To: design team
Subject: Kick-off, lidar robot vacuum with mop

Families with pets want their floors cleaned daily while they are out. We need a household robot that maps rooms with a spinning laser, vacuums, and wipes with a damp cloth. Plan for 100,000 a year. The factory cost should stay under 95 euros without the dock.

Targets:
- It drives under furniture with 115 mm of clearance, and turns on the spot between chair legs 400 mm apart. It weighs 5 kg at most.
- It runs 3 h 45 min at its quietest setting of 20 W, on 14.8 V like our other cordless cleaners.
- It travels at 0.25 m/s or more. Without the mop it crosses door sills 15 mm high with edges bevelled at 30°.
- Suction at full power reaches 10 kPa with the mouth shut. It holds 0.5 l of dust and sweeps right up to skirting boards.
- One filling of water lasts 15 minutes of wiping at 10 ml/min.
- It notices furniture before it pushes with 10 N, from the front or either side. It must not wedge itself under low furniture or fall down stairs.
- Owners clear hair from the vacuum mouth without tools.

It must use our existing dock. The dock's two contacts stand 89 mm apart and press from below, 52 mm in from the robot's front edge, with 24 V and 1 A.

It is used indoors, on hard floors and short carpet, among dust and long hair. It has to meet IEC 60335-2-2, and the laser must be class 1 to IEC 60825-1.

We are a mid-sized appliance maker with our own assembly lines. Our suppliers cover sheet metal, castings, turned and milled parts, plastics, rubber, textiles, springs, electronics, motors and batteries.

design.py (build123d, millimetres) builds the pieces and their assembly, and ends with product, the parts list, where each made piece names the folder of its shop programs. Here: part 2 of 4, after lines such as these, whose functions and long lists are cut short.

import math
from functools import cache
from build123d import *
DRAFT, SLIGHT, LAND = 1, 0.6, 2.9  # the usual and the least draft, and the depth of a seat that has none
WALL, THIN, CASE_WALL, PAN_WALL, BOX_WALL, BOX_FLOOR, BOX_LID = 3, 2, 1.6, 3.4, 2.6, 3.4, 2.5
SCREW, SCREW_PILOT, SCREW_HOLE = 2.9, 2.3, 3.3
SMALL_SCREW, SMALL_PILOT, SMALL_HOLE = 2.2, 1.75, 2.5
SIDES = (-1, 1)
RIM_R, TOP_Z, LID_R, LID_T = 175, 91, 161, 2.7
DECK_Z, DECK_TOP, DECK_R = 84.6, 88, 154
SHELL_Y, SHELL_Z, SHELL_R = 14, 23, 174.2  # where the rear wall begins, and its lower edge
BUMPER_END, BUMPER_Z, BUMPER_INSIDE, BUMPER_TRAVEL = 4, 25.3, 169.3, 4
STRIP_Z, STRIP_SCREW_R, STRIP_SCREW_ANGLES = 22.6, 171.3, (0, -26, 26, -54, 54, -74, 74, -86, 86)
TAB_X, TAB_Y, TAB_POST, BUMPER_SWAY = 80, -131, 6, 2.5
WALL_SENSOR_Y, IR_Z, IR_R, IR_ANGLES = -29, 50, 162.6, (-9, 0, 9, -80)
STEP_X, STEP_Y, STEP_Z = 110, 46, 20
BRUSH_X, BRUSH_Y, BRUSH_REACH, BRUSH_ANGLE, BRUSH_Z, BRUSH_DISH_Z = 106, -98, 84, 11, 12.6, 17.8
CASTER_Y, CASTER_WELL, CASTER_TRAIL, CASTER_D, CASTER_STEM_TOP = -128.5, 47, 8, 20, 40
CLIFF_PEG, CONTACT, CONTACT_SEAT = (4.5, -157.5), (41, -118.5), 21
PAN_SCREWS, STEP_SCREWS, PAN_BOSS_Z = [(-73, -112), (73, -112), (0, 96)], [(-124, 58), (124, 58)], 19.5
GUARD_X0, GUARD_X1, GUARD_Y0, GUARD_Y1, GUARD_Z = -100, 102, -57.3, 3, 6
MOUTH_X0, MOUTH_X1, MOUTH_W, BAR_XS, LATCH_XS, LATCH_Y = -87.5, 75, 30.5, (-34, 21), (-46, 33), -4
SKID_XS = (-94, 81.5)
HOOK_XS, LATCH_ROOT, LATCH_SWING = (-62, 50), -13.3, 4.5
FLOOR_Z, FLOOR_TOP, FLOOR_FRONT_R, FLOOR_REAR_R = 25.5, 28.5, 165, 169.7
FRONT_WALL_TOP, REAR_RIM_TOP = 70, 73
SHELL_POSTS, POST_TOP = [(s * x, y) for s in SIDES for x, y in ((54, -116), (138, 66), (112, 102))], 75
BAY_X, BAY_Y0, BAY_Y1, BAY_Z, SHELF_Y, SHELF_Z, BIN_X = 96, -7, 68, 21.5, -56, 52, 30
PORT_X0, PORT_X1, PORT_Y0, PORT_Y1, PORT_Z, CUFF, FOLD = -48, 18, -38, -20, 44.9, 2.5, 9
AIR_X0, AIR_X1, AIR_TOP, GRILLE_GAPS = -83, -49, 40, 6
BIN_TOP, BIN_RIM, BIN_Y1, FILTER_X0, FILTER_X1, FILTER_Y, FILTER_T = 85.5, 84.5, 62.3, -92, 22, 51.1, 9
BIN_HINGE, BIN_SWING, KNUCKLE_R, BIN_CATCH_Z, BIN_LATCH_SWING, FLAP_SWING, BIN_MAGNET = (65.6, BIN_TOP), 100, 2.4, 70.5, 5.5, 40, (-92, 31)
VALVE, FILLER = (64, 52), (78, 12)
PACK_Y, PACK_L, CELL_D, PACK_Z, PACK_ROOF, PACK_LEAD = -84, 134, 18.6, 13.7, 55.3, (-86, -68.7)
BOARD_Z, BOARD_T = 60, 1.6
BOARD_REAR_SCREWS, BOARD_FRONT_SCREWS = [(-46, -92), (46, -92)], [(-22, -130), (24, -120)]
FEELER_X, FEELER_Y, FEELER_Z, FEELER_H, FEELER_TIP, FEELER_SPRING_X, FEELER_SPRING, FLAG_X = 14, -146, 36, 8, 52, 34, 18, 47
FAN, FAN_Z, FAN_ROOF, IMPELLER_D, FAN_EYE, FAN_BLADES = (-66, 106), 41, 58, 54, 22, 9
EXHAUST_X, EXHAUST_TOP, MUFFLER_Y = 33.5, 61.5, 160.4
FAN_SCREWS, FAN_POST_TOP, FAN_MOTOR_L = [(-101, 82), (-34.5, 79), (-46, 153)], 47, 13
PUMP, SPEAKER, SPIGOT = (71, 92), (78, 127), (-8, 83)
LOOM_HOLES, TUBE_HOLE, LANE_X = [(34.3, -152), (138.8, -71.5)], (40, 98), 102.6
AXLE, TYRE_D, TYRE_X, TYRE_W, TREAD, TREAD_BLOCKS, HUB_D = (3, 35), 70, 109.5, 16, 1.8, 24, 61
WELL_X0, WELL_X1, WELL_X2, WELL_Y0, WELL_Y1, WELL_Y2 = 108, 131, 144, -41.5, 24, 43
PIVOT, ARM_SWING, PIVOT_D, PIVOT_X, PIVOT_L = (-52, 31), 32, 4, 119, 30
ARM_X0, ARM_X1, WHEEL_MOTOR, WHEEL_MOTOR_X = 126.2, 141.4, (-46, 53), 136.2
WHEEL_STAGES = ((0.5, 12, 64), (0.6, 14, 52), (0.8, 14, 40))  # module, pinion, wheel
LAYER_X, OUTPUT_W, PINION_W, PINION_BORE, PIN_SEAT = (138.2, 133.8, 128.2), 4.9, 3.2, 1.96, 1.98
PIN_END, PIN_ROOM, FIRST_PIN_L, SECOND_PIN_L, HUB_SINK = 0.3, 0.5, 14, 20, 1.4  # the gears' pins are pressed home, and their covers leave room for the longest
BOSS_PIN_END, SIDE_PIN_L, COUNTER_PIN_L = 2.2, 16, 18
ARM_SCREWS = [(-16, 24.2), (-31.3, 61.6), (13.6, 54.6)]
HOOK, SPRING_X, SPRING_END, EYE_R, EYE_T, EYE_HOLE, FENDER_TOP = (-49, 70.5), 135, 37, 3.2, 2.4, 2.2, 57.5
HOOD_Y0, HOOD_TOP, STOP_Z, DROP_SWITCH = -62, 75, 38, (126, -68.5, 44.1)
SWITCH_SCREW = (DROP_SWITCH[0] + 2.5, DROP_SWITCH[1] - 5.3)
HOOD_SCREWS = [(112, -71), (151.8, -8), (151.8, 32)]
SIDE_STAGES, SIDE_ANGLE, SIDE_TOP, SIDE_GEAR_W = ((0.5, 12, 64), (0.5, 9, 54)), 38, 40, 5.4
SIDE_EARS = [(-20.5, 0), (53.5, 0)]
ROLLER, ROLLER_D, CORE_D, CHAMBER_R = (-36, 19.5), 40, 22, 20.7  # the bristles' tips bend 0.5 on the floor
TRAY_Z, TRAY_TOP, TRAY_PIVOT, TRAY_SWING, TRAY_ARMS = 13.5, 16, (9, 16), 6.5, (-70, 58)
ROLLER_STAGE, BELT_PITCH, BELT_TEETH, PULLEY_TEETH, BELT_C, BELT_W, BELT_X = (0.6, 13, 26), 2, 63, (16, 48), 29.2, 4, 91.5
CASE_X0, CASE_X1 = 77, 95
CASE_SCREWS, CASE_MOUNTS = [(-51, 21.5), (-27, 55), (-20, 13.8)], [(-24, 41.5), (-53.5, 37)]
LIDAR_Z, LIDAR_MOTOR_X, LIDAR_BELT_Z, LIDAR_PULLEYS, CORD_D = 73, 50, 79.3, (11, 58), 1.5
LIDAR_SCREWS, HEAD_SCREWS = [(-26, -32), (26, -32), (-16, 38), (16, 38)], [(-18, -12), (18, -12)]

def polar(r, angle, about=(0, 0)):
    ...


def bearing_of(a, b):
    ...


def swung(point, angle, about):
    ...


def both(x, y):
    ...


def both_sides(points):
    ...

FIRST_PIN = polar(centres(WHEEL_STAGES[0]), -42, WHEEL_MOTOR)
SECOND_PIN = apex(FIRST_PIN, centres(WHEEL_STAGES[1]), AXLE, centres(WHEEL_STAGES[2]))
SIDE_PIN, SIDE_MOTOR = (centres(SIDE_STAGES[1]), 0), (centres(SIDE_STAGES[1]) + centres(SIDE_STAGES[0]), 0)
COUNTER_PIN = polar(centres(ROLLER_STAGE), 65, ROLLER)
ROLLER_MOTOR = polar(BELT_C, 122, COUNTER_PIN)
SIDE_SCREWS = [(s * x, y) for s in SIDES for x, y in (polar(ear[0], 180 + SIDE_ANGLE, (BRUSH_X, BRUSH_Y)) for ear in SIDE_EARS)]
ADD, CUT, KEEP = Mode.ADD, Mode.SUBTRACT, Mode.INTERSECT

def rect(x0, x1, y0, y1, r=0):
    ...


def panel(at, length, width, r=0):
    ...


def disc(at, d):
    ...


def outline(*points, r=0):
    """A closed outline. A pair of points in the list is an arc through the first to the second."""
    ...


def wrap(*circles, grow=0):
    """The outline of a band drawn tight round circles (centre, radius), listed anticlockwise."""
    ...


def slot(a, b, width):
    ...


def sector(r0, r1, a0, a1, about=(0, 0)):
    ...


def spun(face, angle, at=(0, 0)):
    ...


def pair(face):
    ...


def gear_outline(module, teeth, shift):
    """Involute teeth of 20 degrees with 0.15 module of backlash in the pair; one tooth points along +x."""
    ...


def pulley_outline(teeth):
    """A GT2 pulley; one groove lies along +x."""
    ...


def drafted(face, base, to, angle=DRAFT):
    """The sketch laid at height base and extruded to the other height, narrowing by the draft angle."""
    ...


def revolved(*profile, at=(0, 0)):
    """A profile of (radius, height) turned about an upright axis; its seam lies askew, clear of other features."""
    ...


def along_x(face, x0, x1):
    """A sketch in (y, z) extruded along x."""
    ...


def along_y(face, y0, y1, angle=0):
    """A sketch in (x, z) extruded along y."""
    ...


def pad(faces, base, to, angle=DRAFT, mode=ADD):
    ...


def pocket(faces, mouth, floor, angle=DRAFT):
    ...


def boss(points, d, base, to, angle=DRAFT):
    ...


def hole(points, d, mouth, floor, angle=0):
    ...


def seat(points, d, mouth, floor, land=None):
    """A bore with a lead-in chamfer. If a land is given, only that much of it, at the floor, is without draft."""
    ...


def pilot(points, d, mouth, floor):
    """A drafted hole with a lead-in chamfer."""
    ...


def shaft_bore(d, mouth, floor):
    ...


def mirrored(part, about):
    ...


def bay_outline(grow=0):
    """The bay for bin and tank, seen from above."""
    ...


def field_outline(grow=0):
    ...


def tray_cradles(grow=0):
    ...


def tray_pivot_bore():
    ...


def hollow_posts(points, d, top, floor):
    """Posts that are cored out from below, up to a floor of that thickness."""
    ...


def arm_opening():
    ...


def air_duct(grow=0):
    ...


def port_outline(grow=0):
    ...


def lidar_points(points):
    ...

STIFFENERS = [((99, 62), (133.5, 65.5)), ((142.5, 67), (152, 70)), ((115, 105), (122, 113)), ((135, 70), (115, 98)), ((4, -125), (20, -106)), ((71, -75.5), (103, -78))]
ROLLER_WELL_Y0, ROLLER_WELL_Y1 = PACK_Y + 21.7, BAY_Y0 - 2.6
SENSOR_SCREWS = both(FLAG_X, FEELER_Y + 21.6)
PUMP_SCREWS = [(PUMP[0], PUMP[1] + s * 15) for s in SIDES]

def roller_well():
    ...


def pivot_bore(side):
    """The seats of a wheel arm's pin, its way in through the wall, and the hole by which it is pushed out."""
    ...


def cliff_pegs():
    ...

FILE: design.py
def make_chassis():
    root = FLOOR_TOP - 1
    with BuildPart() as chassis:
        pad([disc((0, 0), 2 * FLOOR_FRONT_R), disc((0, 0), 2 * FLOOR_REAR_R) & rect(-180, 180, SHELL_Y, 180)], FLOOR_Z, FLOOR_TOP, 0)
        pad(disc((0, BUMPER_TRAVEL), 2 * BUMPER_INSIDE - 0.1) & rect(-60, 60, -180, -140), FLOOR_Z, FLOOR_TOP, 0)  # the bumper's stop
        rim = revolved((165.3, root), (169.6, root), (168.4, REAR_RIM_TOP), (165.9, REAR_RIM_TOP))
        add([rim & drafted(face, root, 80) for face in pair(rect(56, 180, SHELL_Y + 6, 180))])
        front = revolved((161.2, root), (FLOOR_FRONT_R - 0.1, root), (164.3, FRONT_WALL_TOP), (161.8, FRONT_WALL_TOP))
        add(front & drafted(rect(-180, 180, -180, SHELL_Y + 4), root, 80))
        pocket([spun(panel((0, -IR_R), 10.5, 9), a) for a in IR_ANGLES], FRONT_WALL_TOP, IR_Z - 4, SLIGHT)
        pocket(pair(rect(FEELER_TIP - 4, FEELER_TIP + 6, -165, -148)), FRONT_WALL_TOP, FLOOR_TOP + 2, SLIGHT)
        # the bay, the roller's well and the battery's pocket
        pad(bay_outline(4.4), root, DECK_Z, 0.7)
        pad(rect(-BAY_X - 4.4, BIN_X + 3, ROLLER_WELL_Y0 - THIN, SHELF_Y + 6), root, SHELF_Z, 0.7)
        pad(rect(-BAY_X - 3.4, BAY_X + 3.4, ROLLER_WELL_Y1, BAY_Y1 + 3.4, 4), root, BAY_Z - WALL)
        pad(rect(-72, 72, PACK_Y - 23, ROLLER_WELL_Y0, 4), root, PACK_ROOF)
        pocket(bay_outline(0.91), DECK_Z, SHELF_Z, 0.7)
        pocket(rect(-BAY_X - 0.5, BAY_X + 0.5, BAY_Y0 - 0.5, BAY_Y1 + 0.5, 4), SHELF_Z, BAY_Z, 0.7)
        add(roller_well(), mode=CUT)
        pocket(rect(-68.5, 68.5, PACK_Y - 19.5, PACK_Y + 19.4, 2), FLOOR_Z, PACK_ROOF - LAND)
        pocket(port_outline(FOLD), SHELF_Z - 3, SHELF_Z, 0)
        pad(tray_cradles(), BAY_Z - 1, TRAY_PIVOT[1])
        add(tray_pivot_bore(), mode=CUT)
        raised = swung(ROLLER, -TRAY_SWING, TRAY_PIVOT)
        pad([panel((x, raised[0]), 2, 8) for x in (-80, -60)], SHELF_Z - 1, raised[1] + CHAMBER_R + THIN)  # the tray's upper stop
        for at, mouth, way in ((VALVE, BAY_Z, -1), (SPIGOT, FLOOR_Z, 1)):  # the water's sockets
            hole([at], 8.8, mouth, mouth + way * WALL)
            hole([at], 11.2, mouth, mouth + way * 0.9)
        # the duct from the bay to the fan
        pad(air_duct(3.4) & rect(-180, 0, BAY_Y1 + 2, 180), root, AIR_TOP)
        pocket(air_duct(), AIR_TOP, FLOOR_TOP)
        pocket(rect(AIR_X0 - 4.5, AIR_X1 + 4.5, BAY_Y1 - 1, BAY_Y1 + 5.5), DECK_Z, AIR_TOP)
        pad([panel((AIR_X0 + k * (AIR_X1 - AIR_X0) / GRILLE_GAPS, BAY_Y1 + 3.5), 1.6, 5) for k in range(1, GRILLE_GAPS)], root, AIR_TOP, SLIGHT)  # a grille keeps fingers from the fan
        pad(rect(-EXHAUST_X, THIN - EXHAUST_X, *snout_sides(THIN)), root, FAN_Z - 0.5, SLIGHT)  # closes the exhaust duct under the fan's snout
        pad([face for ends in STIFFENERS for face in pair(slot(*ends, 3))], root, 54, SLIGHT)
        # the wheels
        pocket(pair(arm_opening()), FLOOR_Z, FLOOR_TOP, 0)
        lug = outline((PIVOT[0] - 5, root), (PIVOT[0] + 5, root), (PIVOT[0] + 4.2, PIVOT[1] + 0.7), ((PIVOT[0], PIVOT[1] + 4.2), (PIVOT[0] - 4.2, PIVOT[1] + 0.7)))
        cheeks = [face for a, b in ((PIVOT_X - 2, ARM_X0 - 0.5), (WELL_X2 - 0.5, PIVOT_X + PIVOT_L)) for face in pair(rect(a, b, -70, -30))]
        add([along_x(lug, -160, 160) & drafted(face, root, 40, SLIGHT) for face in cheeks])
        add([pivot_bore(s) for s in SIDES], mode=CUT)
        # posts and bosses
        hollow_posts(SHELL_POSTS, 11.6, POST_TOP, WALL)
        hole(SHELL_POSTS, SCREW_HOLE, FLOOR_Z, POST_TOP)
        hollow_posts(BOARD_FRONT_SCREWS, 8, BOARD_Z, 7)
        hollow_posts(lidar_points(LIDAR_SCREWS), 8, LIDAR_Z, 7)
        boss(BOARD_REAR_SCREWS, 5, PACK_ROOF - 1, BOARD_Z)
        pilot(BOARD_FRONT_SCREWS + BOARD_REAR_SCREWS, SMALL_PILOT, BOARD_Z, BOARD_Z - 5.8)
        pilot(lidar_points(LIDAR_SCREWS), SMALL_PILOT, LIDAR_Z, LIDAR_Z - 5.6)
        hollow_posts(FAN_SCREWS, 8.2, FAN_Z - 2, THIN)
        boss(FAN_SCREWS, 4.6, FAN_Z - 2, FAN_POST_TOP, SLIGHT)  # the screws tighten on these, and squeeze the rubber by a fifth
        pilot(FAN_SCREWS, SMALL_PILOT, FAN_POST_TOP, FAN_Z - 1.5)
        hung = both_sides(HOOD_SCREWS) + PUMP_SCREWS
        boss(hung, 6.2, FLOOR_Z + 1, 20.8)
        pilot(hung, SCREW_PILOT, FLOOR_TOP, 20.8)
        boss(SIDE_SCREWS, 6.2, root, SIDE_TOP - 3.6)
        pilot(SIDE_SCREWS, SCREW_PILOT, SIDE_TOP - 3.6, FLOOR_Z + 1.5)
        boss(PAN_SCREWS, 6.4, FLOOR_Z + 1, PAN_BOSS_Z)
        pilot(PAN_SCREWS, SCREW_PILOT, PAN_BOSS_Z, FLOOR_TOP)
        boss(STEP_SCREWS, 6.4, FLOOR_Z + 1, STEP_Z + PAN_WALL)
        boss(STEP_SCREWS, 6.4, root, 32)
        pilot(STEP_SCREWS, SCREW_PILOT, STEP_Z + PAN_WALL, 32)
        boss(both(TAB_X, TAB_Y), TAB_POST + 0.04, FLOOR_Z + 1, STRIP_Z - 0.2, SLIGHT)
        pilot(both(TAB_X, TAB_Y), SMALL_PILOT, STRIP_Z - 0.2, FLOOR_TOP)
        boss([(0, CASTER_Y)], 11.5, root, CASTER_STEM_TOP)
        pilot([(0, CASTER_Y)], 6.05, FLOOR_Z, CASTER_STEM_TOP)
        # the bumper arms' posts, their springs' seats and their sensors' frames
        low, seat_y = FEELER_Z - FEELER_H / 2, FEELER_Y + 2 + FEELER_SPRING
        boss(both(FEELER_X, FEELER_Y), 7, root, low)
        boss(both(FEELER_X, FEELER_Y), 5.1, low, low + FEELER_H + 0.3, SLIGHT)
        pilot(both(FEELER_X, FEELER_Y), SMALL_PILOT, low + FEELER_H + 0.3, FLOOR_TOP)
        pad(pair(rect(FEELER_SPRING_X - 5.2, FEELER_SPRING_X + 5.2, seat_y - 8, seat_y + 2.2, 1)), root, FEELER_Z + 4)
        pocket(pair(rect(FEELER_SPRING_X - 3.3, FEELER_SPRING_X + 3.3, seat_y - 9, seat_y + 0.05)), FEELER_Z + 4, FEELER_Z - 3.05, SLIGHT)
        pocket(pair(rect(FEELER_SPRING_X - 3.3, FEELER_SPRING_X + 3.3, seat_y - 6.2, seat_y)), FLOOR_Z, FEELER_Z - 5)
        pad(pair(panel((FLAG_X, FEELER_Y + 15), 14.2, 9.2, 1)), root, FLOOR_TOP + 1.5, 0)
        boss(SENSOR_SCREWS, 5, root, FLOOR_TOP + 1.5, 0)
        boss(SENSOR_SCREWS, 5, FLOOR_Z + 1, FLOOR_Z - THIN, 0)
        pilot(SENSOR_SCREWS, SMALL_PILOT, FLOOR_TOP + 1.5, FLOOR_Z - THIN)
        pocket(pair(panel((FLAG_X, FEELER_Y + 15), 11.2, 6.2)), FLOOR_TOP + 1.5, FLOOR_TOP, 0)
        boss([SPEAKER], 31.4, root, FLOOR_TOP + 5)
        hole([SPEAKER], 28, FLOOR_TOP + 5, FLOOR_TOP + 2)
        hole([SPEAKER], 25, FLOOR_TOP + 2, FLOOR_Z, DRAFT)
        hole(both(BRUSH_X, BRUSH_Y), 12.4, FLOOR_Z, FLOOR_TOP)
        hole(both(*polar(SIDE_PIN[0], 180 + SIDE_ANGLE, (BRUSH_X, BRUSH_Y))), 5.4, FLOOR_Z, FLOOR_TOP)
        # the plugs pass these: 6.8 x 3.2 of a cliff sensor, and 17.1 x 5 of the battery's lead
        hole(both_sides(LOOM_HOLES), 8, FLOOR_Z, FLOOR_TOP)
        pocket(panel(PACK_LEAD, 19, 7.2, 1.5), FLOOR_Z, FLOOR_TOP, 0)
        hole([TUBE_HOLE], 6, FLOOR_Z, FLOOR_TOP)
        hole(cliff_pegs(), 2, FLOOR_Z, FLOOR_Z + 1.8)
        boss(both(*CONTACT), 6.6, FLOOR_Z + 1, CONTACT_SEAT)
        seat(both(*CONTACT), 2.98, CONTACT_SEAT, FLOOR_TOP, LAND)
    return chassis.part


# The wheel drives, drawn in (y, z) with x as their height

def compound_gear(wheel, pinion, wheel_w, pinion_l, bore, sink=0):
    """The wheel of one stage on the pinion of the next. The wheel stands on z = 0, the pinion hangs below it; its hub may be sunk."""
    with BuildPart() as gear:
        pad(gear_outline(wheel[0], wheel[2], -0.35), 0, wheel_w, 0)
        pad(gear_outline(pinion[0], pinion[1], 0.35), -pinion_l, 0, 0)
        root = wheel[0] * (wheel[2] / 2 - 1.6)
        add(revolved((3.4, wheel_w), (3.5, 1.8), (root - 2.1, 1.8), (root - 2, wheel_w)), mode=CUT)  # the web
        if sink:
            hole([(0, 0)], 8, wheel_w, wheel_w - sink)
        seat([(0, 0)], bore, wheel_w - sink, -pinion_l)
    return gear.part


def make_wheel_first_gear():
    return compound_gear(WHEEL_STAGES[0], WHEEL_STAGES[1], 2.8, LAYER_X[0] - LAYER_X[1] + 0.1, 2.2, HUB_SINK)


def make_wheel_second_gear():
    return compound_gear(WHEEL_STAGES[1], WHEEL_STAGES[2], 3.5, LAYER_X[1] - LAYER_X[2] + 0.1, 2.2)


def make_wheel_output_gear():
    stage, x = WHEEL_STAGES[2], LAYER_X[2]
    with BuildPart() as gear:
        pad(gear_outline(stage[0], stage[2], -0.35), x, x + OUTPUT_W, 0)
        add(revolved((4.4, x + OUTPUT_W), (4.5, x + 2.4), (12.2, x + 2.4), (12.3, x + OUTPUT_W)), mode=CUT)
        boss([(0, 0)], 7.95, x + 1, ARM_X1 - 0.2, SLIGHT)
        boss([(0, 0)], 7.95, x + 1, 119.3, SLIGHT)
        pad(panel((0, 0), 5.7, 5.7, 0.8), 119.3, 113.7, SLIGHT)  # the square that drives the hub
        hole([(0, 0)], 3.8, ARM_X1 - 0.2, 123.5, SLIGHT)
        pilot([(0, 0)], SCREW_PILOT, 113.7, 122.2)
    return gear.part


def make_motor_pinion():
    module, teeth, _ = WHEEL_STAGES[0]
    with BuildPart() as pinion:
        pad(gear_outline(module, teeth, 0.35), 0, PINION_W, 0)
        shaft_bore(PINION_BORE, 0, PINION_W)
    return pinion.part


def arm_outline(grow=0):
    return wrap((PIVOT, 6), (FIRST_PIN, 18.9), (AXLE, 19.2), (ARM_SCREWS[2], 5.8), (SECOND_PIN, 18.5), (WHEEL_MOTOR, 14.4), grow=grow)


def motor_screws(at, pitch, angle):
    return [polar(pitch / 2, angle + a, at) for a in (90, -90)]


WHEEL_MOTOR_SCREWS = motor_screws(WHEEL_MOTOR, 17, bearing_of(WHEEL_MOTOR, FIRST_PIN))


def spring_eye():
    """The spring's hook goes through the hole, and round the web behind it."""
    return wrap(((HOOK[0] - EYE_R + 1, HOOK[1] - 4.5), EYE_R + 0.4), ((HOOK[0] - EYE_R, HOOK[1]), EYE_R))

def make_right_arm():
    floor, fender_r = ARM_X0 + CASE_WALL, TYRE_D / 2 + 1.4
    top = math.degrees(math.asin((FENDER_TOP - AXLE[1]) / (fender_r + THIN)))
    with BuildPart() as arm:
        pad(arm_outline(0.2), ARM_X0, ARM_X1, 0.8)
        pocket(arm_outline(-CASE_WALL), ARM_X1, floor, 0.8)
        pad(outline(polar(18.6, -40, AXLE), polar(fender_r + THIN, -32, AXLE), (polar(fender_r + THIN, 0, AXLE), polar(fender_r + THIN, top, AXLE)), (ARM_SCREWS[2][0] + 4.6, FENDER_TOP), polar(18.6, 40, AXLE)), ARM_X0, floor, 0)
        pad(sector(fender_r, fender_r + THIN, -32, top - 1, AXLE), ARM_X0, TYRE_X, 0.7)  # the fender
        nose = [swung((y, z), ARM_SWING, PIVOT) for y, z in ((-55, STOP_Z), (-70.5, STOP_Z), (-70.5, STOP_Z - 2.5), (-57, STOP_Z - 5))]
        pad(outline(*nose), ARM_X0, 132.5, 0.7)  # meets the hood at full drop, and presses the switch
        pad(spring_eye() - arm_outline(-1), SPRING_X - EYE_T / 2, SPRING_X + EYE_T / 2, 0)
        hole([(HOOK[0] - EYE_R, HOOK[1])], EYE_HOLE, SPRING_X - EYE_T / 2, SPRING_X + EYE_T / 2)
        boss([WHEEL_MOTOR], 27.3, floor, WHEEL_MOTOR_X + CASE_WALL, SLIGHT)  # the motor's cup
        boss([WHEEL_MOTOR], 28.2, floor, 112, SLIGHT)
        hole([WHEEL_MOTOR], 25.3, 112, WHEEL_MOTOR_X, 0.8)
        hole([WHEEL_MOTOR], 6.5, WHEEL_MOTOR_X, ARM_X1)
        hole(WHEEL_MOTOR_SCREWS, 2.3, WHEEL_MOTOR_X, ARM_X1)
        boss([AXLE], 15.4, ARM_X0, 119.8)
        seat([AXLE], 11.96, floor, 119.8)
        boss([PIVOT], 9.4, floor, ARM_X1, SLIGHT)
        seat([PIVOT], PIVOT_D + 0.2, ARM_X1, ARM_X0, LAND)
        boss([FIRST_PIN], 5, floor, LAYER_X[1] - 0.3)
        boss([SECOND_PIN], 5, ARM_X0, ARM_X0 - 5.4)
        seat([FIRST_PIN], PIN_SEAT, LAYER_X[1] - 0.3, ARM_X1 + PIN_END - FIRST_PIN_L)
        seat([SECOND_PIN], PIN_SEAT, floor, ARM_X1 + PIN_END - SECOND_PIN_L)
        boss(ARM_SCREWS, 5, floor, ARM_X1 - 1.6)
        pilot(ARM_SCREWS, SMALL_PILOT, ARM_X1 - 1.6, floor + 3)
    return arm.part


def make_right_arm_cover():
    with BuildPart() as cover:
        pad(arm_outline(), ARM_X1, ARM_X1 + CASE_WALL, 0)
        boss(ARM_SCREWS, 6.8, ARM_X1, ARM_X1 - 1.6, 0)
        hole(ARM_SCREWS, 4.6, ARM_X1 + CASE_WALL, ARM_X1 - 0.4)
        hole(ARM_SCREWS, SMALL_HOLE, ARM_X0, ARM_X1)
        boss([AXLE], 11, ARM_X1, LAYER_X[0])
        seat([AXLE], 8.05, LAYER_X[0], ARM_X1)
        boss([SECOND_PIN], 5, ARM_X1, LAYER_X[1] + 3.7)
        boss([FIRST_PIN], 5, ARM_X1, ARM_X1 - HUB_SINK)
        seat([FIRST_PIN], 2.06, ARM_X1 - HUB_SINK, ARM_X1 + PIN_END + PIN_ROOM)
        seat([SECOND_PIN], 2.06, LAYER_X[1] + 3.7, ARM_X1 + PIN_END + PIN_ROOM, LAND)
        hole([PIVOT], PIVOT_D + 0.2, ARM_X0, ARM_X1 + CASE_WALL)
    return cover.part


def make_left_arm():
    return mirrored(make_right_arm(), Plane.XY)


def make_left_arm_cover():
    return mirrored(make_right_arm_cover(), Plane.XY)


def make_wheel_hub():
    r, x, out = HUB_D / 2, TYRE_X, TYRE_X + TYRE_W
    with BuildPart() as hub:
        add(revolved((0, x + 2.4), (3.4, x + 2.4), (3.5, x), (r - 0.2, x), (r, out), (r - THIN, out), (r - THIN - 0.2, x + THIN), (10.4, x + THIN), (10.2, out - 0.5), (8.7, out - 0.5), (8.5, x + THIN),
                     (5.9, x + THIN), (5.7, 119.3), (0, 119.3)))
        pad([spun(rect(9.5, r - 1, -0.7, 0.7), a) for a in range(0, 360, 60)], x + 1, x + 9)
        pocket(panel((0, 0), 5.8, 5.8, 0.7), 119.3, 113.7, SLIGHT)
        hole([(0, 0)], SCREW_HOLE, x, out)
    return hub.part


def make_tyre():
    r, mid, half = TYRE_D / 2, TYRE_X + TYRE_W / 2, TYRE_W / 2
    with BuildPart() as tyre:
        add(revolved((HUB_D / 2 - 0.2, TYRE_X), (r - TREAD - 0.3, TYRE_X), (r - TREAD, mid), (r - TREAD - 0.3, mid + half), (HUB_D / 2, mid + half)))
        chevron = outline((1.6, 0), (-0.6, 3.4), (-4.6, 3.4), (-2.9, 0), (-4.6, -3.4), (-0.6, -3.4))
        shoulders = [outline((0.8, s * 4.4), (6.2, s * 4.4), (5.6, s * half), (1.4, s * half)) for s in SIDES]
        blocks = [along_x(face, r - TREAD - 1, r + 1).moved(Pos(0, 0, mid)) & drafted(disc((0, 0), TYRE_D), TYRE_X, mid + half, 0) for face in (chevron, *shoulders)]
        add([block.rotate(Axis.Z, 360 * k / TREAD_BLOCKS) for k in range(TREAD_BLOCKS) for block in blocks])
    return tyre.part


def hood_notches():
    """Where the motor's tail, the arm's nose and the outer pivot lug pass through the hood."""
    notches = (rect(104, 110, -61, -19), 69), (rect(DROP_SWITCH[0] - 9.2, DROP_SWITCH[0] + 9.2, -77.5, HOOD_Y0 + 2), STOP_Z), (rect(142, PIVOT_X + PIVOT_L + 0.4, PIVOT[0] - 6, PIVOT[0] + 6), PIVOT[1] + 5)
    return [drafted(face, FLOOR_TOP, top) for face, top in notches]


def anchor_trough():
    """Above the spring's anchor, where its hook rises."""
    return drafted(rect(SPRING_X - 3.6, SPRING_X + 3.6, SPRING_END - 1, SPRING_END + EYE_R + 2), HOOD_TOP, HOOK[1] + EYE_T / 2)


def make_right_wheel_hood():
    x0, x1, y1, (sx, sy, sz) = WELL_X0 - 0.2, WELL_X2 + 0.4, WELL_Y2, DROP_SWITCH
    with BuildPart() as hood:
        pad(rect(x0 - BOX_WALL, x1 + BOX_WALL, HOOD_Y0 - BOX_WALL, y1 + BOX_WALL, 3.5), FLOOR_TOP, HOOD_TOP, 0.7)
        pad([slot(HOOD_SCREWS[0], (HOOD_SCREWS[0][0], HOOD_Y0 + 3), 8.6), *[slot(p, (x1 - 3, p[1]), 8.6) for p in HOOD_SCREWS[1:]]], FLOOR_TOP, FLOOR_TOP + WALL, 0)
        pad(rect(sx - 8.6, sx + 8.6, sy - 5.1, HOOD_Y0 - 1), STOP_Z, sz + 1.5)  # the drop switch's pocket
        boss([SWITCH_SCREW], 5, STOP_Z, sz + 1.5)
        pad(rect(x1, PIVOT_X + PIVOT_L + 2.4, PIVOT[0] - 1.8, PIVOT[0] + 4), FLOOR_TOP, PIVOT[1] + 7)  # keeps the pivot pin in
        pocket(rect(x0, x1, HOOD_Y0, y1, 1.2), FLOOR_TOP, HOOD_TOP - 1.8, 0.7)
        pocket(panel((sx, sy), 13.2, 6.2), sz + 1.5, sz - 5)
        pocket(panel((sx, sy), 12.8, 4.2), STOP_Z, sz - 5, 0)
        pilot([SWITCH_SCREW], SMALL_PILOT, sz + 1.5, STOP_Z)
        add(hood_notches(), mode=CUT)
        pad(rect(ARM_X0 - 0.3, ARM_X0 + THIN, 27, y1), HOOD_TOP - 1, FENDER_TOP)  # the arm's upper stop
        pad(rect(SPRING_X - 5.2, SPRING_X + 5.2, SPRING_END - 0.03, y1 + 1), HOOD_TOP - 1, HOOK[1] - EYE_T / 2, SLIGHT)  # the spring's anchor, with a hole for its hook
        pocket(rect(SPRING_X - 3.6, SPRING_X + 3.6, HOOK[0] - 2 * EYE_R - 1, SPRING_END - 0.03), HOOD_TOP - 1.8, HOOD_TOP, 0)
        add(anchor_trough(), mode=CUT)
        hole([(SPRING_X, SPRING_END + EYE_R)], EYE_HOLE, HOOK[1] - EYE_T / 2, HOOK[1] + EYE_T / 2)
        hole(HOOD_SCREWS, SCREW_HOLE, FLOOR_TOP, FLOOR_TOP + WALL)
    return hood.part


def make_left_wheel_hood():
    return mirrored(make_right_wheel_hood(), Plane.YZ)


# The side brush drives

SIDE_FLOOR, SIDE_LOW, SIDE_HIGH = FLOOR_TOP + CASE_WALL, FLOOR_TOP + CASE_WALL + 0.3, SIDE_TOP - 3.1
SIDE_MOTOR_SCREWS = motor_screws(SIDE_MOTOR, 17, 0)


def side_case_outline(grow=0):
    low, high = wrap(((0, 0), 16.1), (SIDE_PIN, 18.6), grow=grow), wrap((SIDE_PIN, 18.6), (SIDE_MOTOR, 13.6), grow=grow)
    return (low + high).clean().faces()[0]


def side_ears():
    return [slot(ear, (ear[0] - math.copysign(8, ear[0]), 0), 8) for ear in SIDE_EARS]


def make_side_gear_case():
    with BuildPart() as case:
        pad(side_case_outline(), SIDE_TOP, FLOOR_TOP)
        pad(side_ears(), SIDE_TOP, SIDE_TOP - 3.6)
        pocket(side_case_outline(-CASE_WALL), SIDE_TOP, SIDE_FLOOR)
        boss([(0, 0)], 12, FLOOR_TOP, BRUSH_DISH_Z + 0.4)  # the output's plain bearing
        pilot([(0, 0)], 7.35, SIDE_FLOOR, BRUSH_DISH_Z + 0.4)
        boss([SIDE_PIN], 4, SIDE_FLOOR, SIDE_LOW - 0.1)
        boss([SIDE_PIN], 5, FLOOR_TOP, FLOOR_Z - 0.4)
        seat([SIDE_PIN], PIN_SEAT, SIDE_LOW - 0.1, SIDE_TOP + BOSS_PIN_END - SIDE_PIN_L)
        hole(SIDE_EARS, SCREW_HOLE + 0.1, SIDE_TOP, SIDE_TOP - 3.6, DRAFT)
    return case.part


def make_side_gear_cover():
    top = SIDE_TOP + CASE_WALL
    with BuildPart() as cover:
        pad([side_case_outline(), *side_ears()], SIDE_TOP, top, 0)
        boss([(-4, 0)], 3.5, SIDE_TOP, SIDE_LOW + SIDE_GEAR_W + 0.3)  # keeps the output gear down
        boss([SIDE_PIN], 5.4, top, SIDE_TOP + BOSS_PIN_END + PIN_ROOM + 1)
        seat([SIDE_PIN], 2.06, SIDE_TOP, SIDE_TOP + BOSS_PIN_END + PIN_ROOM)  # the pin also locates the motor's pinion
        hole([SIDE_MOTOR], 6.5, SIDE_TOP, top)
        hole(SIDE_MOTOR_SCREWS, 2.3, SIDE_TOP, top)
        hole(SIDE_EARS, SCREW_HOLE, SIDE_TOP, top)
    return cover.part


def make_side_middle_gear():
    return compound_gear(SIDE_STAGES[0], SIDE_STAGES[1], 2.8, SIDE_HIGH - SIDE_LOW, 2.15)


def make_side_output_gear():
    stage, shoulder = SIDE_STAGES[1], BRUSH_DISH_Z - 0.3
    with BuildPart() as gear:
        pad(gear_outline(stage[0], stage[2], -0.35), SIDE_LOW, SIDE_LOW + SIDE_GEAR_W, 0)
        add(revolved((6, SIDE_LOW + SIDE_GEAR_W), (6.1, SIDE_LOW + 2), (10, SIDE_LOW + 2), (10.1, SIDE_LOW + SIDE_GEAR_W)), mode=CUT)
        boss([(0, 0)], 7.15, SIDE_LOW + 1, shoulder, SLIGHT)
        pad(panel((0, 0), 4.9, 4.9, 0.7), shoulder, BRUSH_Z + 1, SLIGHT)
        hole([(0, 0)], 3.4, SIDE_LOW + SIDE_GEAR_W, 20.6, SLIGHT)
        pilot([(0, 0)], SMALL_PILOT, BRUSH_Z + 1, 19.4)
    return gear.part


# The roller

ROLLER_X0, ROLLER_X1, CAP_X, CAP_W = MOUTH_X0 + 1.5, MOUTH_X1 - 1.5, -95.5, 11
ROW_SWEEP, BLADE_R, BLADE_FOOT_R, CATCH_Z = 5.5, 19.3, 10.2, TRAY_Z + 1.4
IDLE_PIN_X, IDLE_PIN_L, CROSS_R, CROSS_X0, CROSS_X1 = CAP_X + 2.2, 16, 3.3, 80.5, 85.5


def row_outline(half, reach):
    """A curved row along the roller, in (x, across)."""
    mid, x0, x1 = (ROLLER_X0 + ROLLER_X1) / 2, ROLLER_X0 + reach, ROLLER_X1 - reach
    return outline((x0, ROW_SWEEP - half), ((mid, -ROW_SWEEP - half), (x1, ROW_SWEEP - half)), (x1, ROW_SWEEP + half), ((mid, half - ROW_SWEEP), (x0, ROW_SWEEP + half)))


def roller_body(r):
    return along_x(disc((0, 0), 2 * r), ROLLER_X0, ROLLER_X1)


def bar_gaps(r):
    """Room for the guard's two bars."""
    return [along_x(disc((0, 0), 50) - disc((0, 0), 2 * r), x - 2, x + 2) for x in BAR_XS]


def blade_foot(r, play=0):
    """The strip along the roller in which a blade is rooted, out to that radius."""
    return drafted(row_outline(1.8 + play, 0.5 - play), 6, 13, 0) & (roller_body(r) - roller_body(BLADE_FOOT_R + 0.03 - play))


def make_roller_core():
    pin_end = IDLE_PIN_X + IDLE_PIN_L
    with BuildPart() as core:
        add(roller_body(CORE_D / 2))
        groove = blade_foot(CORE_D / 2 + 1, 0.03)
        add([groove, groove.rotate(Axis.X, 180)], mode=CUT)
        add(Plane.YZ * revolved((0, pin_end + THIN), (3.4, pin_end + THIN), (3.6, ROLLER_X0 + WALL), (7.5, ROLLER_X0 + WALL), (8.95, ROLLER_X1 - LAND), (8.95, ROLLER_X1), (0, ROLLER_X1)), mode=CUT)
        add(Plane.YZ * revolved((0, ROLLER_X0), (1.85, ROLLER_X0), (1.49, ROLLER_X0 + 0.4), (1.49, pin_end), (0, pin_end)), mode=CUT)  # the idle pin's seat
    return core.part


def make_roller_blade():
    with BuildPart() as blade:
        pad(row_outline(0.75, 1), 6, BLADE_R + 1)
        add(roller_body(BLADE_R), mode=KEEP)
        add([roller_body(CORE_D / 2 - 0.3), *bar_gaps(CORE_D / 2)], mode=CUT)
        add(blade_foot(CORE_D / 2 + 0.4))
    return blade.part


def cross(length, width):
    return (panel((0, 0), length, width) + panel((0, 0), width, length)).clean().faces()[0]


def make_roller_plug():
    with BuildPart() as plug:
        add(revolved((0, ROLLER_X1 + 1), (CORE_D / 2, ROLLER_X1 + 1), (CORE_D / 2, ROLLER_X1), (8.93, ROLLER_X1), (8.93, ROLLER_X1 - LAND), (8.6, ROLLER_X1 - 5.8), (7.2, ROLLER_X1 - 5.8), (7.1, ROLLER_X1 - 1.5), (0, ROLLER_X1 - 1.5)))
        crown = (CROSS_X0 + CROSS_X1) / 2  # a cross drives the roller: its flanks bear flat, and its crown lets the roller tilt out
        add(drafted(cross(10, 2), ROLLER_X1, CROSS_X1, SLIGHT) & revolved((0, ROLLER_X1), (CROSS_R + 0.1, ROLLER_X1), (CROSS_R, crown), (CROSS_R - 0.3, CROSS_X1 - 0.6), (CROSS_R - 0.9, CROSS_X1), (0, CROSS_X1)))
    return plug.part


def make_bristle_row():
    tufts = [ROLLER_X0 + 2.2 + 3.1 * k for k in range(51)]
    with BuildPart() as row:
        pad(row_outline(1.1, 1), 5, ROLLER_D, 0)
        add(roller_body(ROLLER_D / 2), mode=KEEP)
        add([roller_body(CORE_D / 2 + 0.02), *bar_gaps(CORE_D / 2 + 0.4)], mode=CUT)
        add([along_x(disc((0, 0), 50) - disc((0, 0), CORE_D + 3), x + 1.1, x + 2) for x in tufts if all(abs(x + 1.5 - bar) > 3.2 for bar in BAR_XS)], mode=CUT)
    return row.part


def make_bearing_cap():
    with BuildPart() as cap:
        pad(panel((0, 0), CAP_W, CAP_W, 3), MOUTH_X0, CAP_X, SLIGHT)
        seat([(0, 0)], 5.96, MOUTH_X0, CAP_X + 1.7, LAND)  # for a bronze bush
    return cap.part


def hood_outline(r, bottom):
    y, z = ROLLER
    return outline((y - r - 0.1, bottom), (y + r + 0.1, bottom), (y + r, z), ((y, z + r), (y - r, z)))


def latch_outline(x, u0, u1, y0, y1):
    """A rectangle at one of the guard's latches; u runs outward from it."""
    return rect(x + math.copysign(1, x) * u0, x + math.copysign(1, x) * u1, y0, y1)


def latch_windows():
    return [drafted(latch_outline(x, -2.5, 2.7, LATCH_ROOT, LATCH_Y + 4.9), GUARD_Z, TRAY_Z - 1.2) for x in LATCH_XS]


def hook_windows(reach=4):
    return [along_x(rect(GUARD_Y0 - reach, GUARD_Y0 - 0.2, TRAY_TOP, TRAY_TOP + 2), x - 5.3, x + 5.3) for x in HOOK_XS]


def make_roller_tray():
    top, (y, z) = TRAY_TOP, ROLLER
    with BuildPart() as tray:
        pad([rect(MOUTH_X0 - THIN, CASE_X0, GUARD_Y0 - 3.6, GUARD_Y1), *[rect(x - 5, x + 5, 0, TRAY_PIVOT[0] + 0.5) for x in TRAY_ARMS]], TRAY_Z, top, 0)
        add(along_x(hood_outline(CHAMBER_R + THIN, top), MOUTH_X0 - 3, CASE_X0) & drafted(rect(MOUTH_X0 - 2.4, 90, -70, 0), top, 50))
        pad(rect(CAP_X - 1.7, MOUTH_X0, y - CAP_W / 2 - THIN, y + CAP_W / 2 + THIN, 1), TRAY_Z, z + CAP_W / 2 + THIN)
        pad(port_outline(THIN + 0.25), z + 8, PORT_Z - CUFF)
        pad(port_outline(THIN - 0.6), PORT_Z - CUFF, PORT_Z, 0)  # the land for the bellows' cuff, and the bead that keeps it on
        pad(port_outline(THIN - 0.1), PORT_Z - 0.95, PORT_Z, 0)
        for mount in CASE_MOUNTS:
            add(along_x(outline((mount[0] - 2.9, z), (mount[0] + 2.9, z), (mount[0] + 2.6, mount[1]), ((mount[0], mount[1] + 2.6), (mount[0] - 2.6, mount[1]))), CASE_X0 - 7, CASE_X0))
        add(along_x(hood_outline(CHAMBER_R, TRAY_Z), MOUTH_X0 - 1, MOUTH_X1 + 1) & drafted(rect(MOUTH_X0 - 0.2, MOUTH_X1 + 0.2, -70, 0), TRAY_Z, 50, 0.7), mode=CUT)
        pocket(port_outline(0.4), z, PORT_Z)
        pocket(rect(CAP_X - 0.15, MOUTH_X0 + 2, y - CAP_W / 2 - 0.15, y + CAP_W / 2 + 0.15), TRAY_Z, z + CAP_W / 2, SLIGHT)
        add(along_x(hood_outline(4.5, TRAY_Z), MOUTH_X1 - 1, CASE_X0), mode=CUT)
        add([along_x(disc(mount, SMALL_PILOT), CASE_X0 - 5.6, CASE_X0) for mount in CASE_MOUNTS], mode=CUT)
        add([along_x(disc(TRAY_PIVOT, 4.6), x - 9.5, x + 9.5) for x in TRAY_ARMS])
        pocket([latch_outline(x, -2.5, 1.45, LATCH_Y - 1, LATCH_Y + 4.8) for x in LATCH_XS], TRAY_Z, top, 0)  # catches for the guard's latches
        pocket([latch_outline(x, -2.5, 3.5, LATCH_Y - 1, LATCH_Y + 4.8) for x in LATCH_XS], top, CATCH_Z, 0)
        pocket([panel((x, GUARD_Y0 + 0.8), 10.6, 2) for x in HOOK_XS], TRAY_Z, top + 2, 0)  # and windows for its hooks
        add(hook_windows(), mode=CUT)
    return tray.part


def make_roller_guard():
    y, floor = ROLLER[0], GUARD_Z + THIN
    with BuildPart() as guard:
        side = outline((GUARD_Y0, TRAY_Z), (GUARD_Y0 + 0.1, 8.8), (GUARD_Y0 + 4.5, GUARD_Z), (GUARD_Y1 - 2.5, GUARD_Z), (GUARD_Y1 - 0.1, 8), (GUARD_Y1, TRAY_Z))
        add(along_x(side, GUARD_X0, GUARD_X1) & drafted(rect(GUARD_X0, GUARD_X1, -70, 10), TRAY_Z, 0))
        room = outline((GUARD_Y0 + 1.7, TRAY_Z), (GUARD_Y0 + 1.8, 9.8), (GUARD_Y0 + 5, floor), (GUARD_Y1 - 3.2, floor), (GUARD_Y1 - 1.9, 9), (GUARD_Y1 - 1.8, TRAY_Z))
        add(along_x(room, GUARD_X0, GUARD_X1) & drafted(rect(GUARD_X0 + 1.8, GUARD_X1 - 1.8, -70, 10), TRAY_Z, 0), mode=CUT)
        half = MOUTH_W / 2
        add(along_x(outline((y - half, GUARD_Z), (y + half, GUARD_Z), (y + half, GUARD_Z + 0.4), (y + half + 2.8, floor + 1), (y - half - 2.8, floor + 1), (y - half, GUARD_Z + 0.4)), MOUTH_X0, MOUTH_X1), mode=CUT)
        pad([panel((x, y), 1.4, MOUTH_W + 4) for x in BAR_XS], GUARD_Z, GUARD_Z + 1.4, 0)
        pad(rect(MOUTH_X0 - THIN, CASE_X0 - 1, y + CHAMBER_R, y + CHAMBER_R + 1.6), floor, TRAY_Z)  # the chamber's rear and end walls
        pad([rect(x, x + 1.5, GUARD_Y0 + 1, y + CHAMBER_R + 1) for x in (MOUTH_X0 - 1.8, MOUTH_X1 + 0.2)], GUARD_Z + 3.2, TRAY_Z)
        pad([rect(x, x + 1.5, GUARD_Y0 + 2.5, y + CHAMBER_R + 1) for x in (MOUTH_X0 - 1.8, MOUTH_X1 + 0.2)], floor - 0.4, GUARD_Z + 3.2, 0)
        pad(panel(((CAP_X + MOUTH_X0) / 2, y), 1.8, 8), floor, ROLLER[1] - CAP_W / 2)  # keeps the bearing cap in
        pad([panel((x + math.copysign(4, x), LATCH_Y), 21, 13) for x in LATCH_XS], floor, TRAY_Z - 1.2)
        pocket([rect(x + math.copysign(4, x) - 8.7, x + math.copysign(4, x) + 8.7, LATCH_Y - 5, LATCH_Y + 5) for x in LATCH_XS], GUARD_Z, TRAY_Z - 2.8)
        # each latch is a post on a springy arm
        roof, catch = TRAY_Z - 1.2, CATCH_Z + 0.1
        pad([latch_outline(x, -4.2, 4.4, LATCH_ROOT - 1, LATCH_Y - 6) for x in LATCH_XS], floor, roof)
        add(latch_windows(), mode=CUT)
        pad([latch_outline(x, 0.15, 1.3, LATCH_ROOT - 0.5, LATCH_Y + 1) for x in LATCH_XS], roof, GUARD_Z + 0.4, 0.7)
        for to in (GUARD_Z + 0.4, catch):
            pad([latch_outline(x, -1.3, 1.3, LATCH_Y - 0.5, LATCH_Y + 4.3) for x in LATCH_XS], roof, to, 0.7 * (to < roof))
        barb = [(-1.3, catch), (2.1, catch), (2.1, catch + 0.3), (1.1, catch + 1.5), (-1.3, catch + 1.5)]
        add([along_y(outline(*[(x + math.copysign(1, x) * u, z) for u, z in barb]), LATCH_Y - 0.5, LATCH_Y + 4.3) for x in LATCH_XS])
        hook = [(1.1, TRAY_Z), (1.1, TRAY_TOP + 1.5), (-1.2, TRAY_TOP + 1.5), (-1.6, TRAY_TOP + 1), (-1.6, TRAY_TOP + 0.1), (0, TRAY_TOP + 0.1), (0, TRAY_Z)]
        add([along_x(outline(*[(GUARD_Y0 + v, z) for v, z in hook]), x - 5, x + 5) for x in HOOK_XS])  # the front hooks
        seams = [along_x(side - side.moved(Pos(-0.3, 0.4)), x - 0.3, x + 0.3) & drafted(rect(-180, 180, y + half + 1, 10), TRAY_Z - 1, 0, 0) for x in (MOUTH_X0 - 0.4, MOUTH_X1 + 0.4)]
        add(seams, mode=CUT)
        pocket([rect(x - 4, x + 4, y + 26, GUARD_Y1 + 1) for x in SKID_XS], GUARD_Z, GUARD_Z + 0.5, 0)
        pocket([panel((x, y + 15.5), 8, 19) for x in SKID_XS], GUARD_Z, GUARD_Z + 0.5, 0)
        pocket([panel((x, y + half + 3.8), 24, 1.6) for x in LIP_TABS], GUARD_Z, floor, 0)
    return guard.part


LIP_TABS = (-66, -6, 54)


def make_guard_lip():
    y = ROLLER[0] + MOUTH_W / 2
    with BuildPart() as lip:
        add(along_x(outline((y + 0.2, GUARD_Z), (y - 0.6, 0.5), (y + 0.4, 0.5), (y + 2.6, GUARD_Z - 1.4), (y + 7.4, GUARD_Z - 1), (y + 7.4, GUARD_Z)), MOUTH_X0, MOUTH_X1))
        tab = [(0.85, 0), (0.85, THIN), (1.35, THIN), (0.5, THIN + 1.3)]  # barbed
        add([along_x(outline(*[(y + 3.8 + s * v, GUARD_Z + z) for s in SIDES for v, z in tab[::s]]), x - 12, x + 12) for x in LIP_TABS])
    return lip.part


def make_skid_pad():
    with BuildPart() as skid:
        pad(panel((0, 0), 7.6, 18.6, 0.8), 0, 2, 0)
    return skid.part


def round_port(*profile):
    """A profile of (distance outside the port, height), run once round the port."""
    r, face = 4, Plane.XZ * outline(*profile).moved(Pos(4, 0))
    corners = [(PORT_X1 - r, PORT_Y1 - r), (PORT_X0 + r, PORT_Y1 - r), (PORT_X0 + r, PORT_Y0 + r), (PORT_X1 - r, PORT_Y0 + r)]
    bends = [spun(Solid.revolve(face, 90, Axis.Z), 90 * k, at) for k, at in enumerate(corners)]
    runs = [Solid.extrude(spun(face, 90 * k, at), Vector(at) * -1 + Vector(corners[k - 1])) for k, at in enumerate(corners)]
    return bends[0].fuse(*bends[1:], *runs).clean()


def make_bellows():
    """A slack diaphragm of 0.5 between the tray's neck and the bin. Its cuff is stretched over the neck's bead, it is buttoned into the shelf, and the bin's weight bends its lip down"""
    cuff, low, under, top, t, out = THIN - 0.75, PORT_Z - CUFF, SHELF_Z - THIN - 0.05, SHELF_Z + 0.7, 0.5, FOLD - 0.4
    with BuildPart() as bellows:
        add(round_port((cuff + 0.5, low), (cuff + 1.6, low), (cuff + 1.6, PORT_Z - t), (out - 2.6, PORT_Z + 0.1), ((out - 0.85, PORT_Z + 1), (out - 0.1, PORT_Z + 2.9)), (out - 0.05, under - 1.2), (FOLD + 0.5, under - 0.25),
                       (FOLD + 0.5, under), (FOLD - 0.05, under), (FOLD - 0.05, SHELF_Z), (FOLD + 2.4, SHELF_Z), (FOLD + 2.4, top), (FOLD + 0.1, top), (FOLD + 1.1, BIN_SHELF_Z + 0.1), (FOLD + 0.8, BIN_SHELF_Z + 0.5),
                       (out - t, top), (out - t - 0.1, PORT_Z + 2.9), ((out - 1.2, PORT_Z + 1.35), (out - 2.7, PORT_Z + 0.6)), (cuff + 1.6, PORT_Z), (cuff + 0.5, PORT_Z), (cuff + 0.5, PORT_Z - 1), (cuff, PORT_Z - 1),
                       (cuff, low + 0.5)))
    return bellows.part


def case_outline(grow=0):
    return wrap((CASE_SCREWS[0], 4.2), (ROLLER, 10.8), (CASE_SCREWS[2], 4.2), (COUNTER_PIN, 18.6), (CASE_SCREWS[1], 4.2), (ROLLER_MOTOR, 13.4), (CASE_MOUNTS[1], 4.6), grow=grow)


ROLLER_MOTOR_SCREWS = motor_screws(ROLLER_MOTOR, 16, bearing_of(COUNTER_PIN, ROLLER_MOTOR))
GEAR_X = CASE_X0 + 6.5


def make_roller_gear_case():
    floor = CASE_X0 + THIN
    with BuildPart() as case:
        pad(case_outline(), CASE_X1, CASE_X0, SLIGHT)
        pocket(case_outline(-CASE_WALL), CASE_X1, floor, SLIGHT)
        boss([ROLLER], 18.5, floor, GEAR_X - 0.5)
        boss([COUNTER_PIN], 6, floor, GEAR_X - 0.4)
        seat([ROLLER], 15.08, GEAR_X - 0.5, floor, LAND)
        hole([ROLLER], 13.4, CASE_X0, floor)
        seat([COUNTER_PIN], 2.97, GEAR_X - 0.4, CASE_X1 + BOSS_PIN_END - COUNTER_PIN_L)
        boss(CASE_SCREWS, 5.8, floor, CASE_X1, SLIGHT)
        pilot(CASE_SCREWS, SMALL_PILOT, CASE_X1, floor + 4)
        line = bearing_of(COUNTER_PIN, ROLLER_MOTOR)  # the motor slides along it to tension the belt
        pocket([slot(polar(-0.4, line, p), polar(0.4, line, p), d) for p, d in ((ROLLER_MOTOR, 10.1), *[(p, 2.7) for p in ROLLER_MOTOR_SCREWS])], CASE_X0, floor, 0)
        hole(CASE_MOUNTS, SMALL_HOLE, CASE_X0, floor)
    return case.part


def make_belt_cover():
    with BuildPart() as cover:
        pad(case_outline(), CASE_X1, CASE_X1 + CASE_WALL, 0)
        hole(CASE_SCREWS, SMALL_HOLE, CASE_X0, 100)
        boss([COUNTER_PIN], 6.6, CASE_X1 + CASE_WALL, CASE_X1 + BOSS_PIN_END + PIN_ROOM + 1)
        seat([COUNTER_PIN], 3.06, CASE_X1, CASE_X1 + BOSS_PIN_END + PIN_ROOM)
    return cover.part


def make_roller_gear():
    module, _, teeth = ROLLER_STAGE
    mouth, floor, flare = CASE_X0 + THIN, CROSS_X1 + 0.7, CROSS_R + 0.62
    with BuildPart() as gear:
        pad(gear_outline(module, teeth, -0.3), GEAR_X, GEAR_X + 4.2, 0)
        add(revolved((0, GEAR_X), (5.7, GEAR_X), (5.7, GEAR_X - 0.5), (5.03, GEAR_X - 0.5), (5.03, GEAR_X - 0.5 - LAND), (4.85, mouth), (0, mouth)))
        socket = revolved((0, mouth), (flare, mouth), (CROSS_R + 0.1, (CROSS_X0 + CROSS_X1) / 2), (CROSS_R + 0.06, floor), (0, floor))  # flared, so that the roller tilts out
        add(socket & drafted(cross(10, 2.6), mouth, floor, SLIGHT), mode=CUT)
        add(revolved((0, mouth), (flare, mouth), (CROSS_R + 0.3, CROSS_X0 - 0.4), (1.2, CROSS_X0 + 0.2), (0, CROSS_X0 + 0.2)), mode=CUT)
    return gear.part


def make_counter_pulley():
    module, teeth, _ = ROLLER_STAGE
    x0, x1 = BELT_X - BELT_W / 2 - 0.3, CASE_X1 - 0.4
    with BuildPart() as pulley:
        pad(pulley_outline(PULLEY_TEETH[1]), x0, x1, 0)
        boss([(0, 0)], 32.6, x0 - 1, x0, 0)  # flange
        pad(gear_outline(module, teeth, 0.3), GEAR_X - 0.2, x0 - 1, 0)
        add(revolved((3.6, x1), (3.7, x0 + 1), (12.2, x0 + 1), (12.3, x1)), mode=CUT)
        seat([(0, 0)], 3.2, x1, GEAR_X - 0.2)
    return pulley.part


def make_motor_pulley():
    x1 = BELT_X + BELT_W / 2 + 0.3
    with BuildPart() as pulley:
        pad(pulley_outline(PULLEY_TEETH[0]), BELT_X - BELT_W / 2 - 1.5, x1, 0)
        boss([(0, 0)], 12, x1, x1 + 0.9, 0)  # flange
        shaft_bore(2.25, BELT_X - BELT_W / 2 - 1.5, x1 + 0.9)
    return pulley.part


# The bumper's arms

def make_bumper_arm():
    reach, h = FEELER_TIP - FEELER_X, FEELER_H / 2
    tip = (reach, -math.sqrt((BUMPER_INSIDE - 2.2) ** 2 - FEELER_TIP ** 2) - FEELER_Y)
    with BuildPart() as arm:
        for to in (-h, h):
            pad([disc((0, 0), 9), rect(0, reach, -2, 2), slot((reach, 0), tip, 4), rect(FLAG_X - FEELER_X - 0.8, FLAG_X - FEELER_X + 0.8, 0, 13.2)], 0, to)  # the flag cuts the beam at half the travel
        add(along_y(disc((FEELER_SPRING_X - FEELER_X, 0), 4.2), 0, 5))  # the spring's peg
        hole([(0, 0)], 5.25, -h, h)
    return arm.part

# The air's way: bin, filter and fan

BIN_SHELF_Z, BIN_MIDDLE, LATCH_NOOK, LATCH_FRONT, FLAP_Z, FLAP_ROOT = SHELF_Z + 1.3, (BIN_X - BAY_X) / 2, 14, SHELF_Y + 1.6, SHELF_Z + 8.3, PORT_Y0 - 4.4
KNUCKLE_X, LUG_X0, LUG_X1, BIN_PIN_L = 44.5, 52, 58, 12  # from the bin's middle


def bin_outline(grow=0, y0=SHELF_Y):
    return rect(-BAY_X - grow, BIN_X + grow, y0 - grow, BIN_Y1 + grow, max(4.5 + grow, 0.5))


def bin_rim(grow=0):
    """The bin's outline at its top, with a nook for the latch."""
    return (bin_outline(grow) - rect(BIN_MIDDLE - LATCH_NOOK + grow, BIN_MIDDLE + LATCH_NOOK - grow, SHELF_Y - 10, SHELF_Y + 6 - grow, 2 - grow)).faces()[0]


def bin_pin_holes(d):
    return [along_x(disc(BIN_HINGE, d), BIN_MIDDLE + s * (LUG_X1 - BIN_PIN_L - 0.3), BIN_MIDDLE + s * 90) for s in SIDES]


def bin_window(grow=0):
    return rect(AIR_X0 + 1 - grow, AIR_X1 - 1 + grow, FLOOR_TOP + 1 - grow, AIR_TOP + grow, 2 + grow)


def bin_section(inset):
    """The inside of the bin where the filter stands, in (x, z)."""
    x0, x1, z0, z1 = BOX_WALL - BAY_X - 0.4 + inset, BIN_X + 0.4 - BOX_WALL - inset, BAY_Z + BOX_FLOOR + inset, BIN_TOP - inset
    lean = (z1 - z0) * math.tan(math.radians(0.7))
    return outline((x0 + lean, z0), (x1 - lean, z0), (x1, z1), (x0, z1))


def make_dust_bin():
    floor, lean, (y, z), wall = BAY_Z + BOX_FLOOR, (BIN_RIM - BIN_SHELF_Z) * math.tan(math.radians(0.7)), BIN_HINGE, BIN_Y1 - 0.5
    lug = outline((wall, z - 8), (y + 1.9, z - 2.6), (y + KNUCKLE_R, z), ((y, z + KNUCKLE_R), (y - KNUCKLE_R, z)), (y - KNUCKLE_R, BIN_RIM), (wall, BIN_RIM))
    low, high = (swung((y + reach, z), -BIN_SWING, BIN_HINGE) for reach in (3.6, 1.6))
    with BuildPart() as box:
        pad(bin_rim(0.4), BIN_RIM, BIN_SHELF_Z, 0.7)
        pad(bin_outline(0.4 - lean, BAY_Y0), BIN_SHELF_Z, BAY_Z, 0.7)
        pocket(bin_rim(0.4 - BOX_WALL), BIN_RIM, BIN_SHELF_Z + BOX_FLOOR, 0.7)
        pocket(bin_outline(0.4 - BOX_WALL - lean + 0.02, BAY_Y0), BIN_SHELF_Z + BOX_FLOOR, floor, 0.7)
        pad((port_outline(THIN) + rect(PORT_X0 - THIN, PORT_X1 + THIN, FLAP_ROOT - 2.6, PORT_Y0 + 4)).clean().faces(), BIN_SHELF_Z + 1, FLAP_Z)  # the flap's seat
        pocket(port_outline(0.3), BIN_SHELF_Z, FLAP_Z)
        pocket(rect(PORT_X0, PORT_X1, FLAP_ROOT - 0.9, FLAP_ROOT + 0.9), FLAP_Z, FLAP_Z - LAND, 0)
        pad([rect(x0, x1, at, at + 2.2) for x0, x1 in ((-BAY_X + 1, FILTER_X0 + 3), (FILTER_X1 - 3, BIN_X - 1)) for at in (FILTER_Y - FILTER_T / 2 - 2.2, FILTER_Y + FILTER_T / 2)], floor, BIN_TOP - 3, SLIGHT)
        pad([panel((x, BAY_Y0 + 0.55), 3, 2) for x in (-80, 10)], BIN_SHELF_Z, BAY_Z, 0.7)  # ribs that keep the bin against its gasket
        pad(panel(BIN_MAGNET, 5, 13), floor - 1, floor + LAND, 0)
        pocket(panel(BIN_MAGNET, 2.1, 10.1), floor + LAND, floor, 0)
        pad(rect(BIN_MIDDLE - LATCH_NOOK, BIN_MIDDLE + LATCH_NOOK, LATCH_FRONT - 1.8, LATCH_FRONT), BIN_CATCH_Z, BIN_CATCH_Z + 2.6, 0)  # the latch catches under this bar
        add([along_x(lug, BIN_MIDDLE + s * LUG_X0, BIN_MIDDLE + s * LUG_X1) for s in SIDES])
        add(along_x(outline((wall, low[1]), low, high, (wall, high[1])), BIN_MIDDLE - KNUCKLE_X + 0.5, BIN_MIDDLE + KNUCKLE_X - 0.5))  # the open lid's stop
        add(along_y(bin_window(3.6), wall, BAY_Y1 - 1.5, SLIGHT))  # the outlet's spout
        add([along_y(bin_window(), BAY_Y1 + 1, BIN_Y1 - 4), *bin_pin_holes(2.04)], mode=CUT)
    return box.part


def make_bin_lid():
    """It hinges at the rear. A finger on the pad under the bin's bar presses the latch in."""
    y, front, catch = BIN_HINGE[0], LATCH_FRONT + 0.3, BIN_CATCH_Z - 0.1
    barb = outline((front + 0.6, catch), (front - 1, catch), (front - 1, catch - 0.5), (front + 0.5, catch - 6), (front + 0.6, catch - 6))
    with BuildPart() as lid:
        pad([bin_outline(0.4), rect(BIN_MIDDLE - LUG_X0 + 0.3, BIN_MIDDLE + LUG_X0 - 0.3, BIN_Y1, y + 2.7)], BIN_TOP, BIN_TOP + BOX_LID, 0)
        add([along_x(disc(BIN_HINGE, 2 * KNUCKLE_R), BIN_MIDDLE + s * KNUCKLE_X, BIN_MIDDLE + s * (LUG_X0 - 0.3)) for s in SIDES])
        pocket(field_outline(0.7), BIN_TOP, BIN_TOP + BOX_LID, 0)  # it passes the turret base on its way out
        add(bin_pin_holes(2.15), mode=CUT)
        pad((bin_rim(-3.1) - bin_rim(-4.6)) & rect(-180, 180, -180, FILTER_Y - 8), BIN_TOP, BIN_TOP - 5, 0.7)  # a rib that keeps it flat on its gasket
        pad(rect(BIN_MIDDLE - 7, BIN_MIDDLE + 7, front - 0.1, front + 1.5), BIN_TOP, catch - 6, SLIGHT)
        add(along_x(barb, BIN_MIDDLE - 6.5, BIN_MIDDLE + 6.5))
        grips = [panel((x, 16), 16, 34, 6) for x in (-50, -16)]
        pad([panel((x, 16), 20, 38, 8) for x in (-50, -16)], BIN_TOP, BIN_TOP - 10, 3)
        pocket(grips, BIN_TOP + BOX_LID, BIN_TOP - 8, 3)
    return lid.part


def make_bin_lid_gasket():
    with BuildPart() as gasket:
        pad(bin_rim(0.55) - bin_rim(-2.47), 0, 1.5, 0)
    return gasket.part


def make_bin_flap():
    """The air lifts it, and it falls shut when the fan stops."""
    with BuildPart() as flap:
        pad(rect(PORT_X0 - 1.6, PORT_X1 + 1.6, FLAP_ROOT - 1.8, PORT_Y1 + 1.6, 2), FLAP_Z, FLAP_Z + 0.6, 0)
        pad(rect(PORT_X0 + 0.2, PORT_X1 - 0.2, FLAP_ROOT - 1, FLAP_ROOT + 1), FLAP_Z, FLAP_Z - LAND + 0.2, 0)  # a bead that is pressed into the bin
    return flap.part


def make_filter():
    half, z0, z1 = FILTER_T / 2, BAY_Z + BOX_FLOOR + 4.6, BIN_TOP - 4.6
    pleats = [(FILTER_X0 + 5 + 3 * k, FILTER_Y + (half - 1.2) * (-1) ** k) for k in range(37)]
    with BuildPart() as cartridge:
        add(along_y(bin_section(0.3), FILTER_Y - half, FILTER_Y + half))
        add(along_y(bin_section(0) - bin_section(2.8), FILTER_Y - 2, FILTER_Y + 2), mode=CUT)  # the gasket's groove
        pocket(rect(pleats[0][0], pleats[-1][0], 0, 80), z0, z1, 0)
        pad(outline(*[(x, y - 0.6) for x, y in pleats], *[(x, y + 0.6) for x, y in pleats[::-1]]), z0, z1, 0)
    return cartridge.part


def make_filter_gasket():
    with BuildPart() as gasket:
        with BuildSketch() as ring:
            add(bin_section(-1.1))
            fillet(ring.vertices(), 1.5)
            add(bin_section(2.8), mode=CUT)
            add([rect(x, x + s * 5, BIN_RIM, TOP_Z) for s, x in ((-1, BOX_WALL - BAY_X - 0.4), (1, BIN_X + 0.4 - BOX_WALL))], mode=CUT)  # the lid's gasket crosses here
        extrude(amount=4)
    return gasket.part
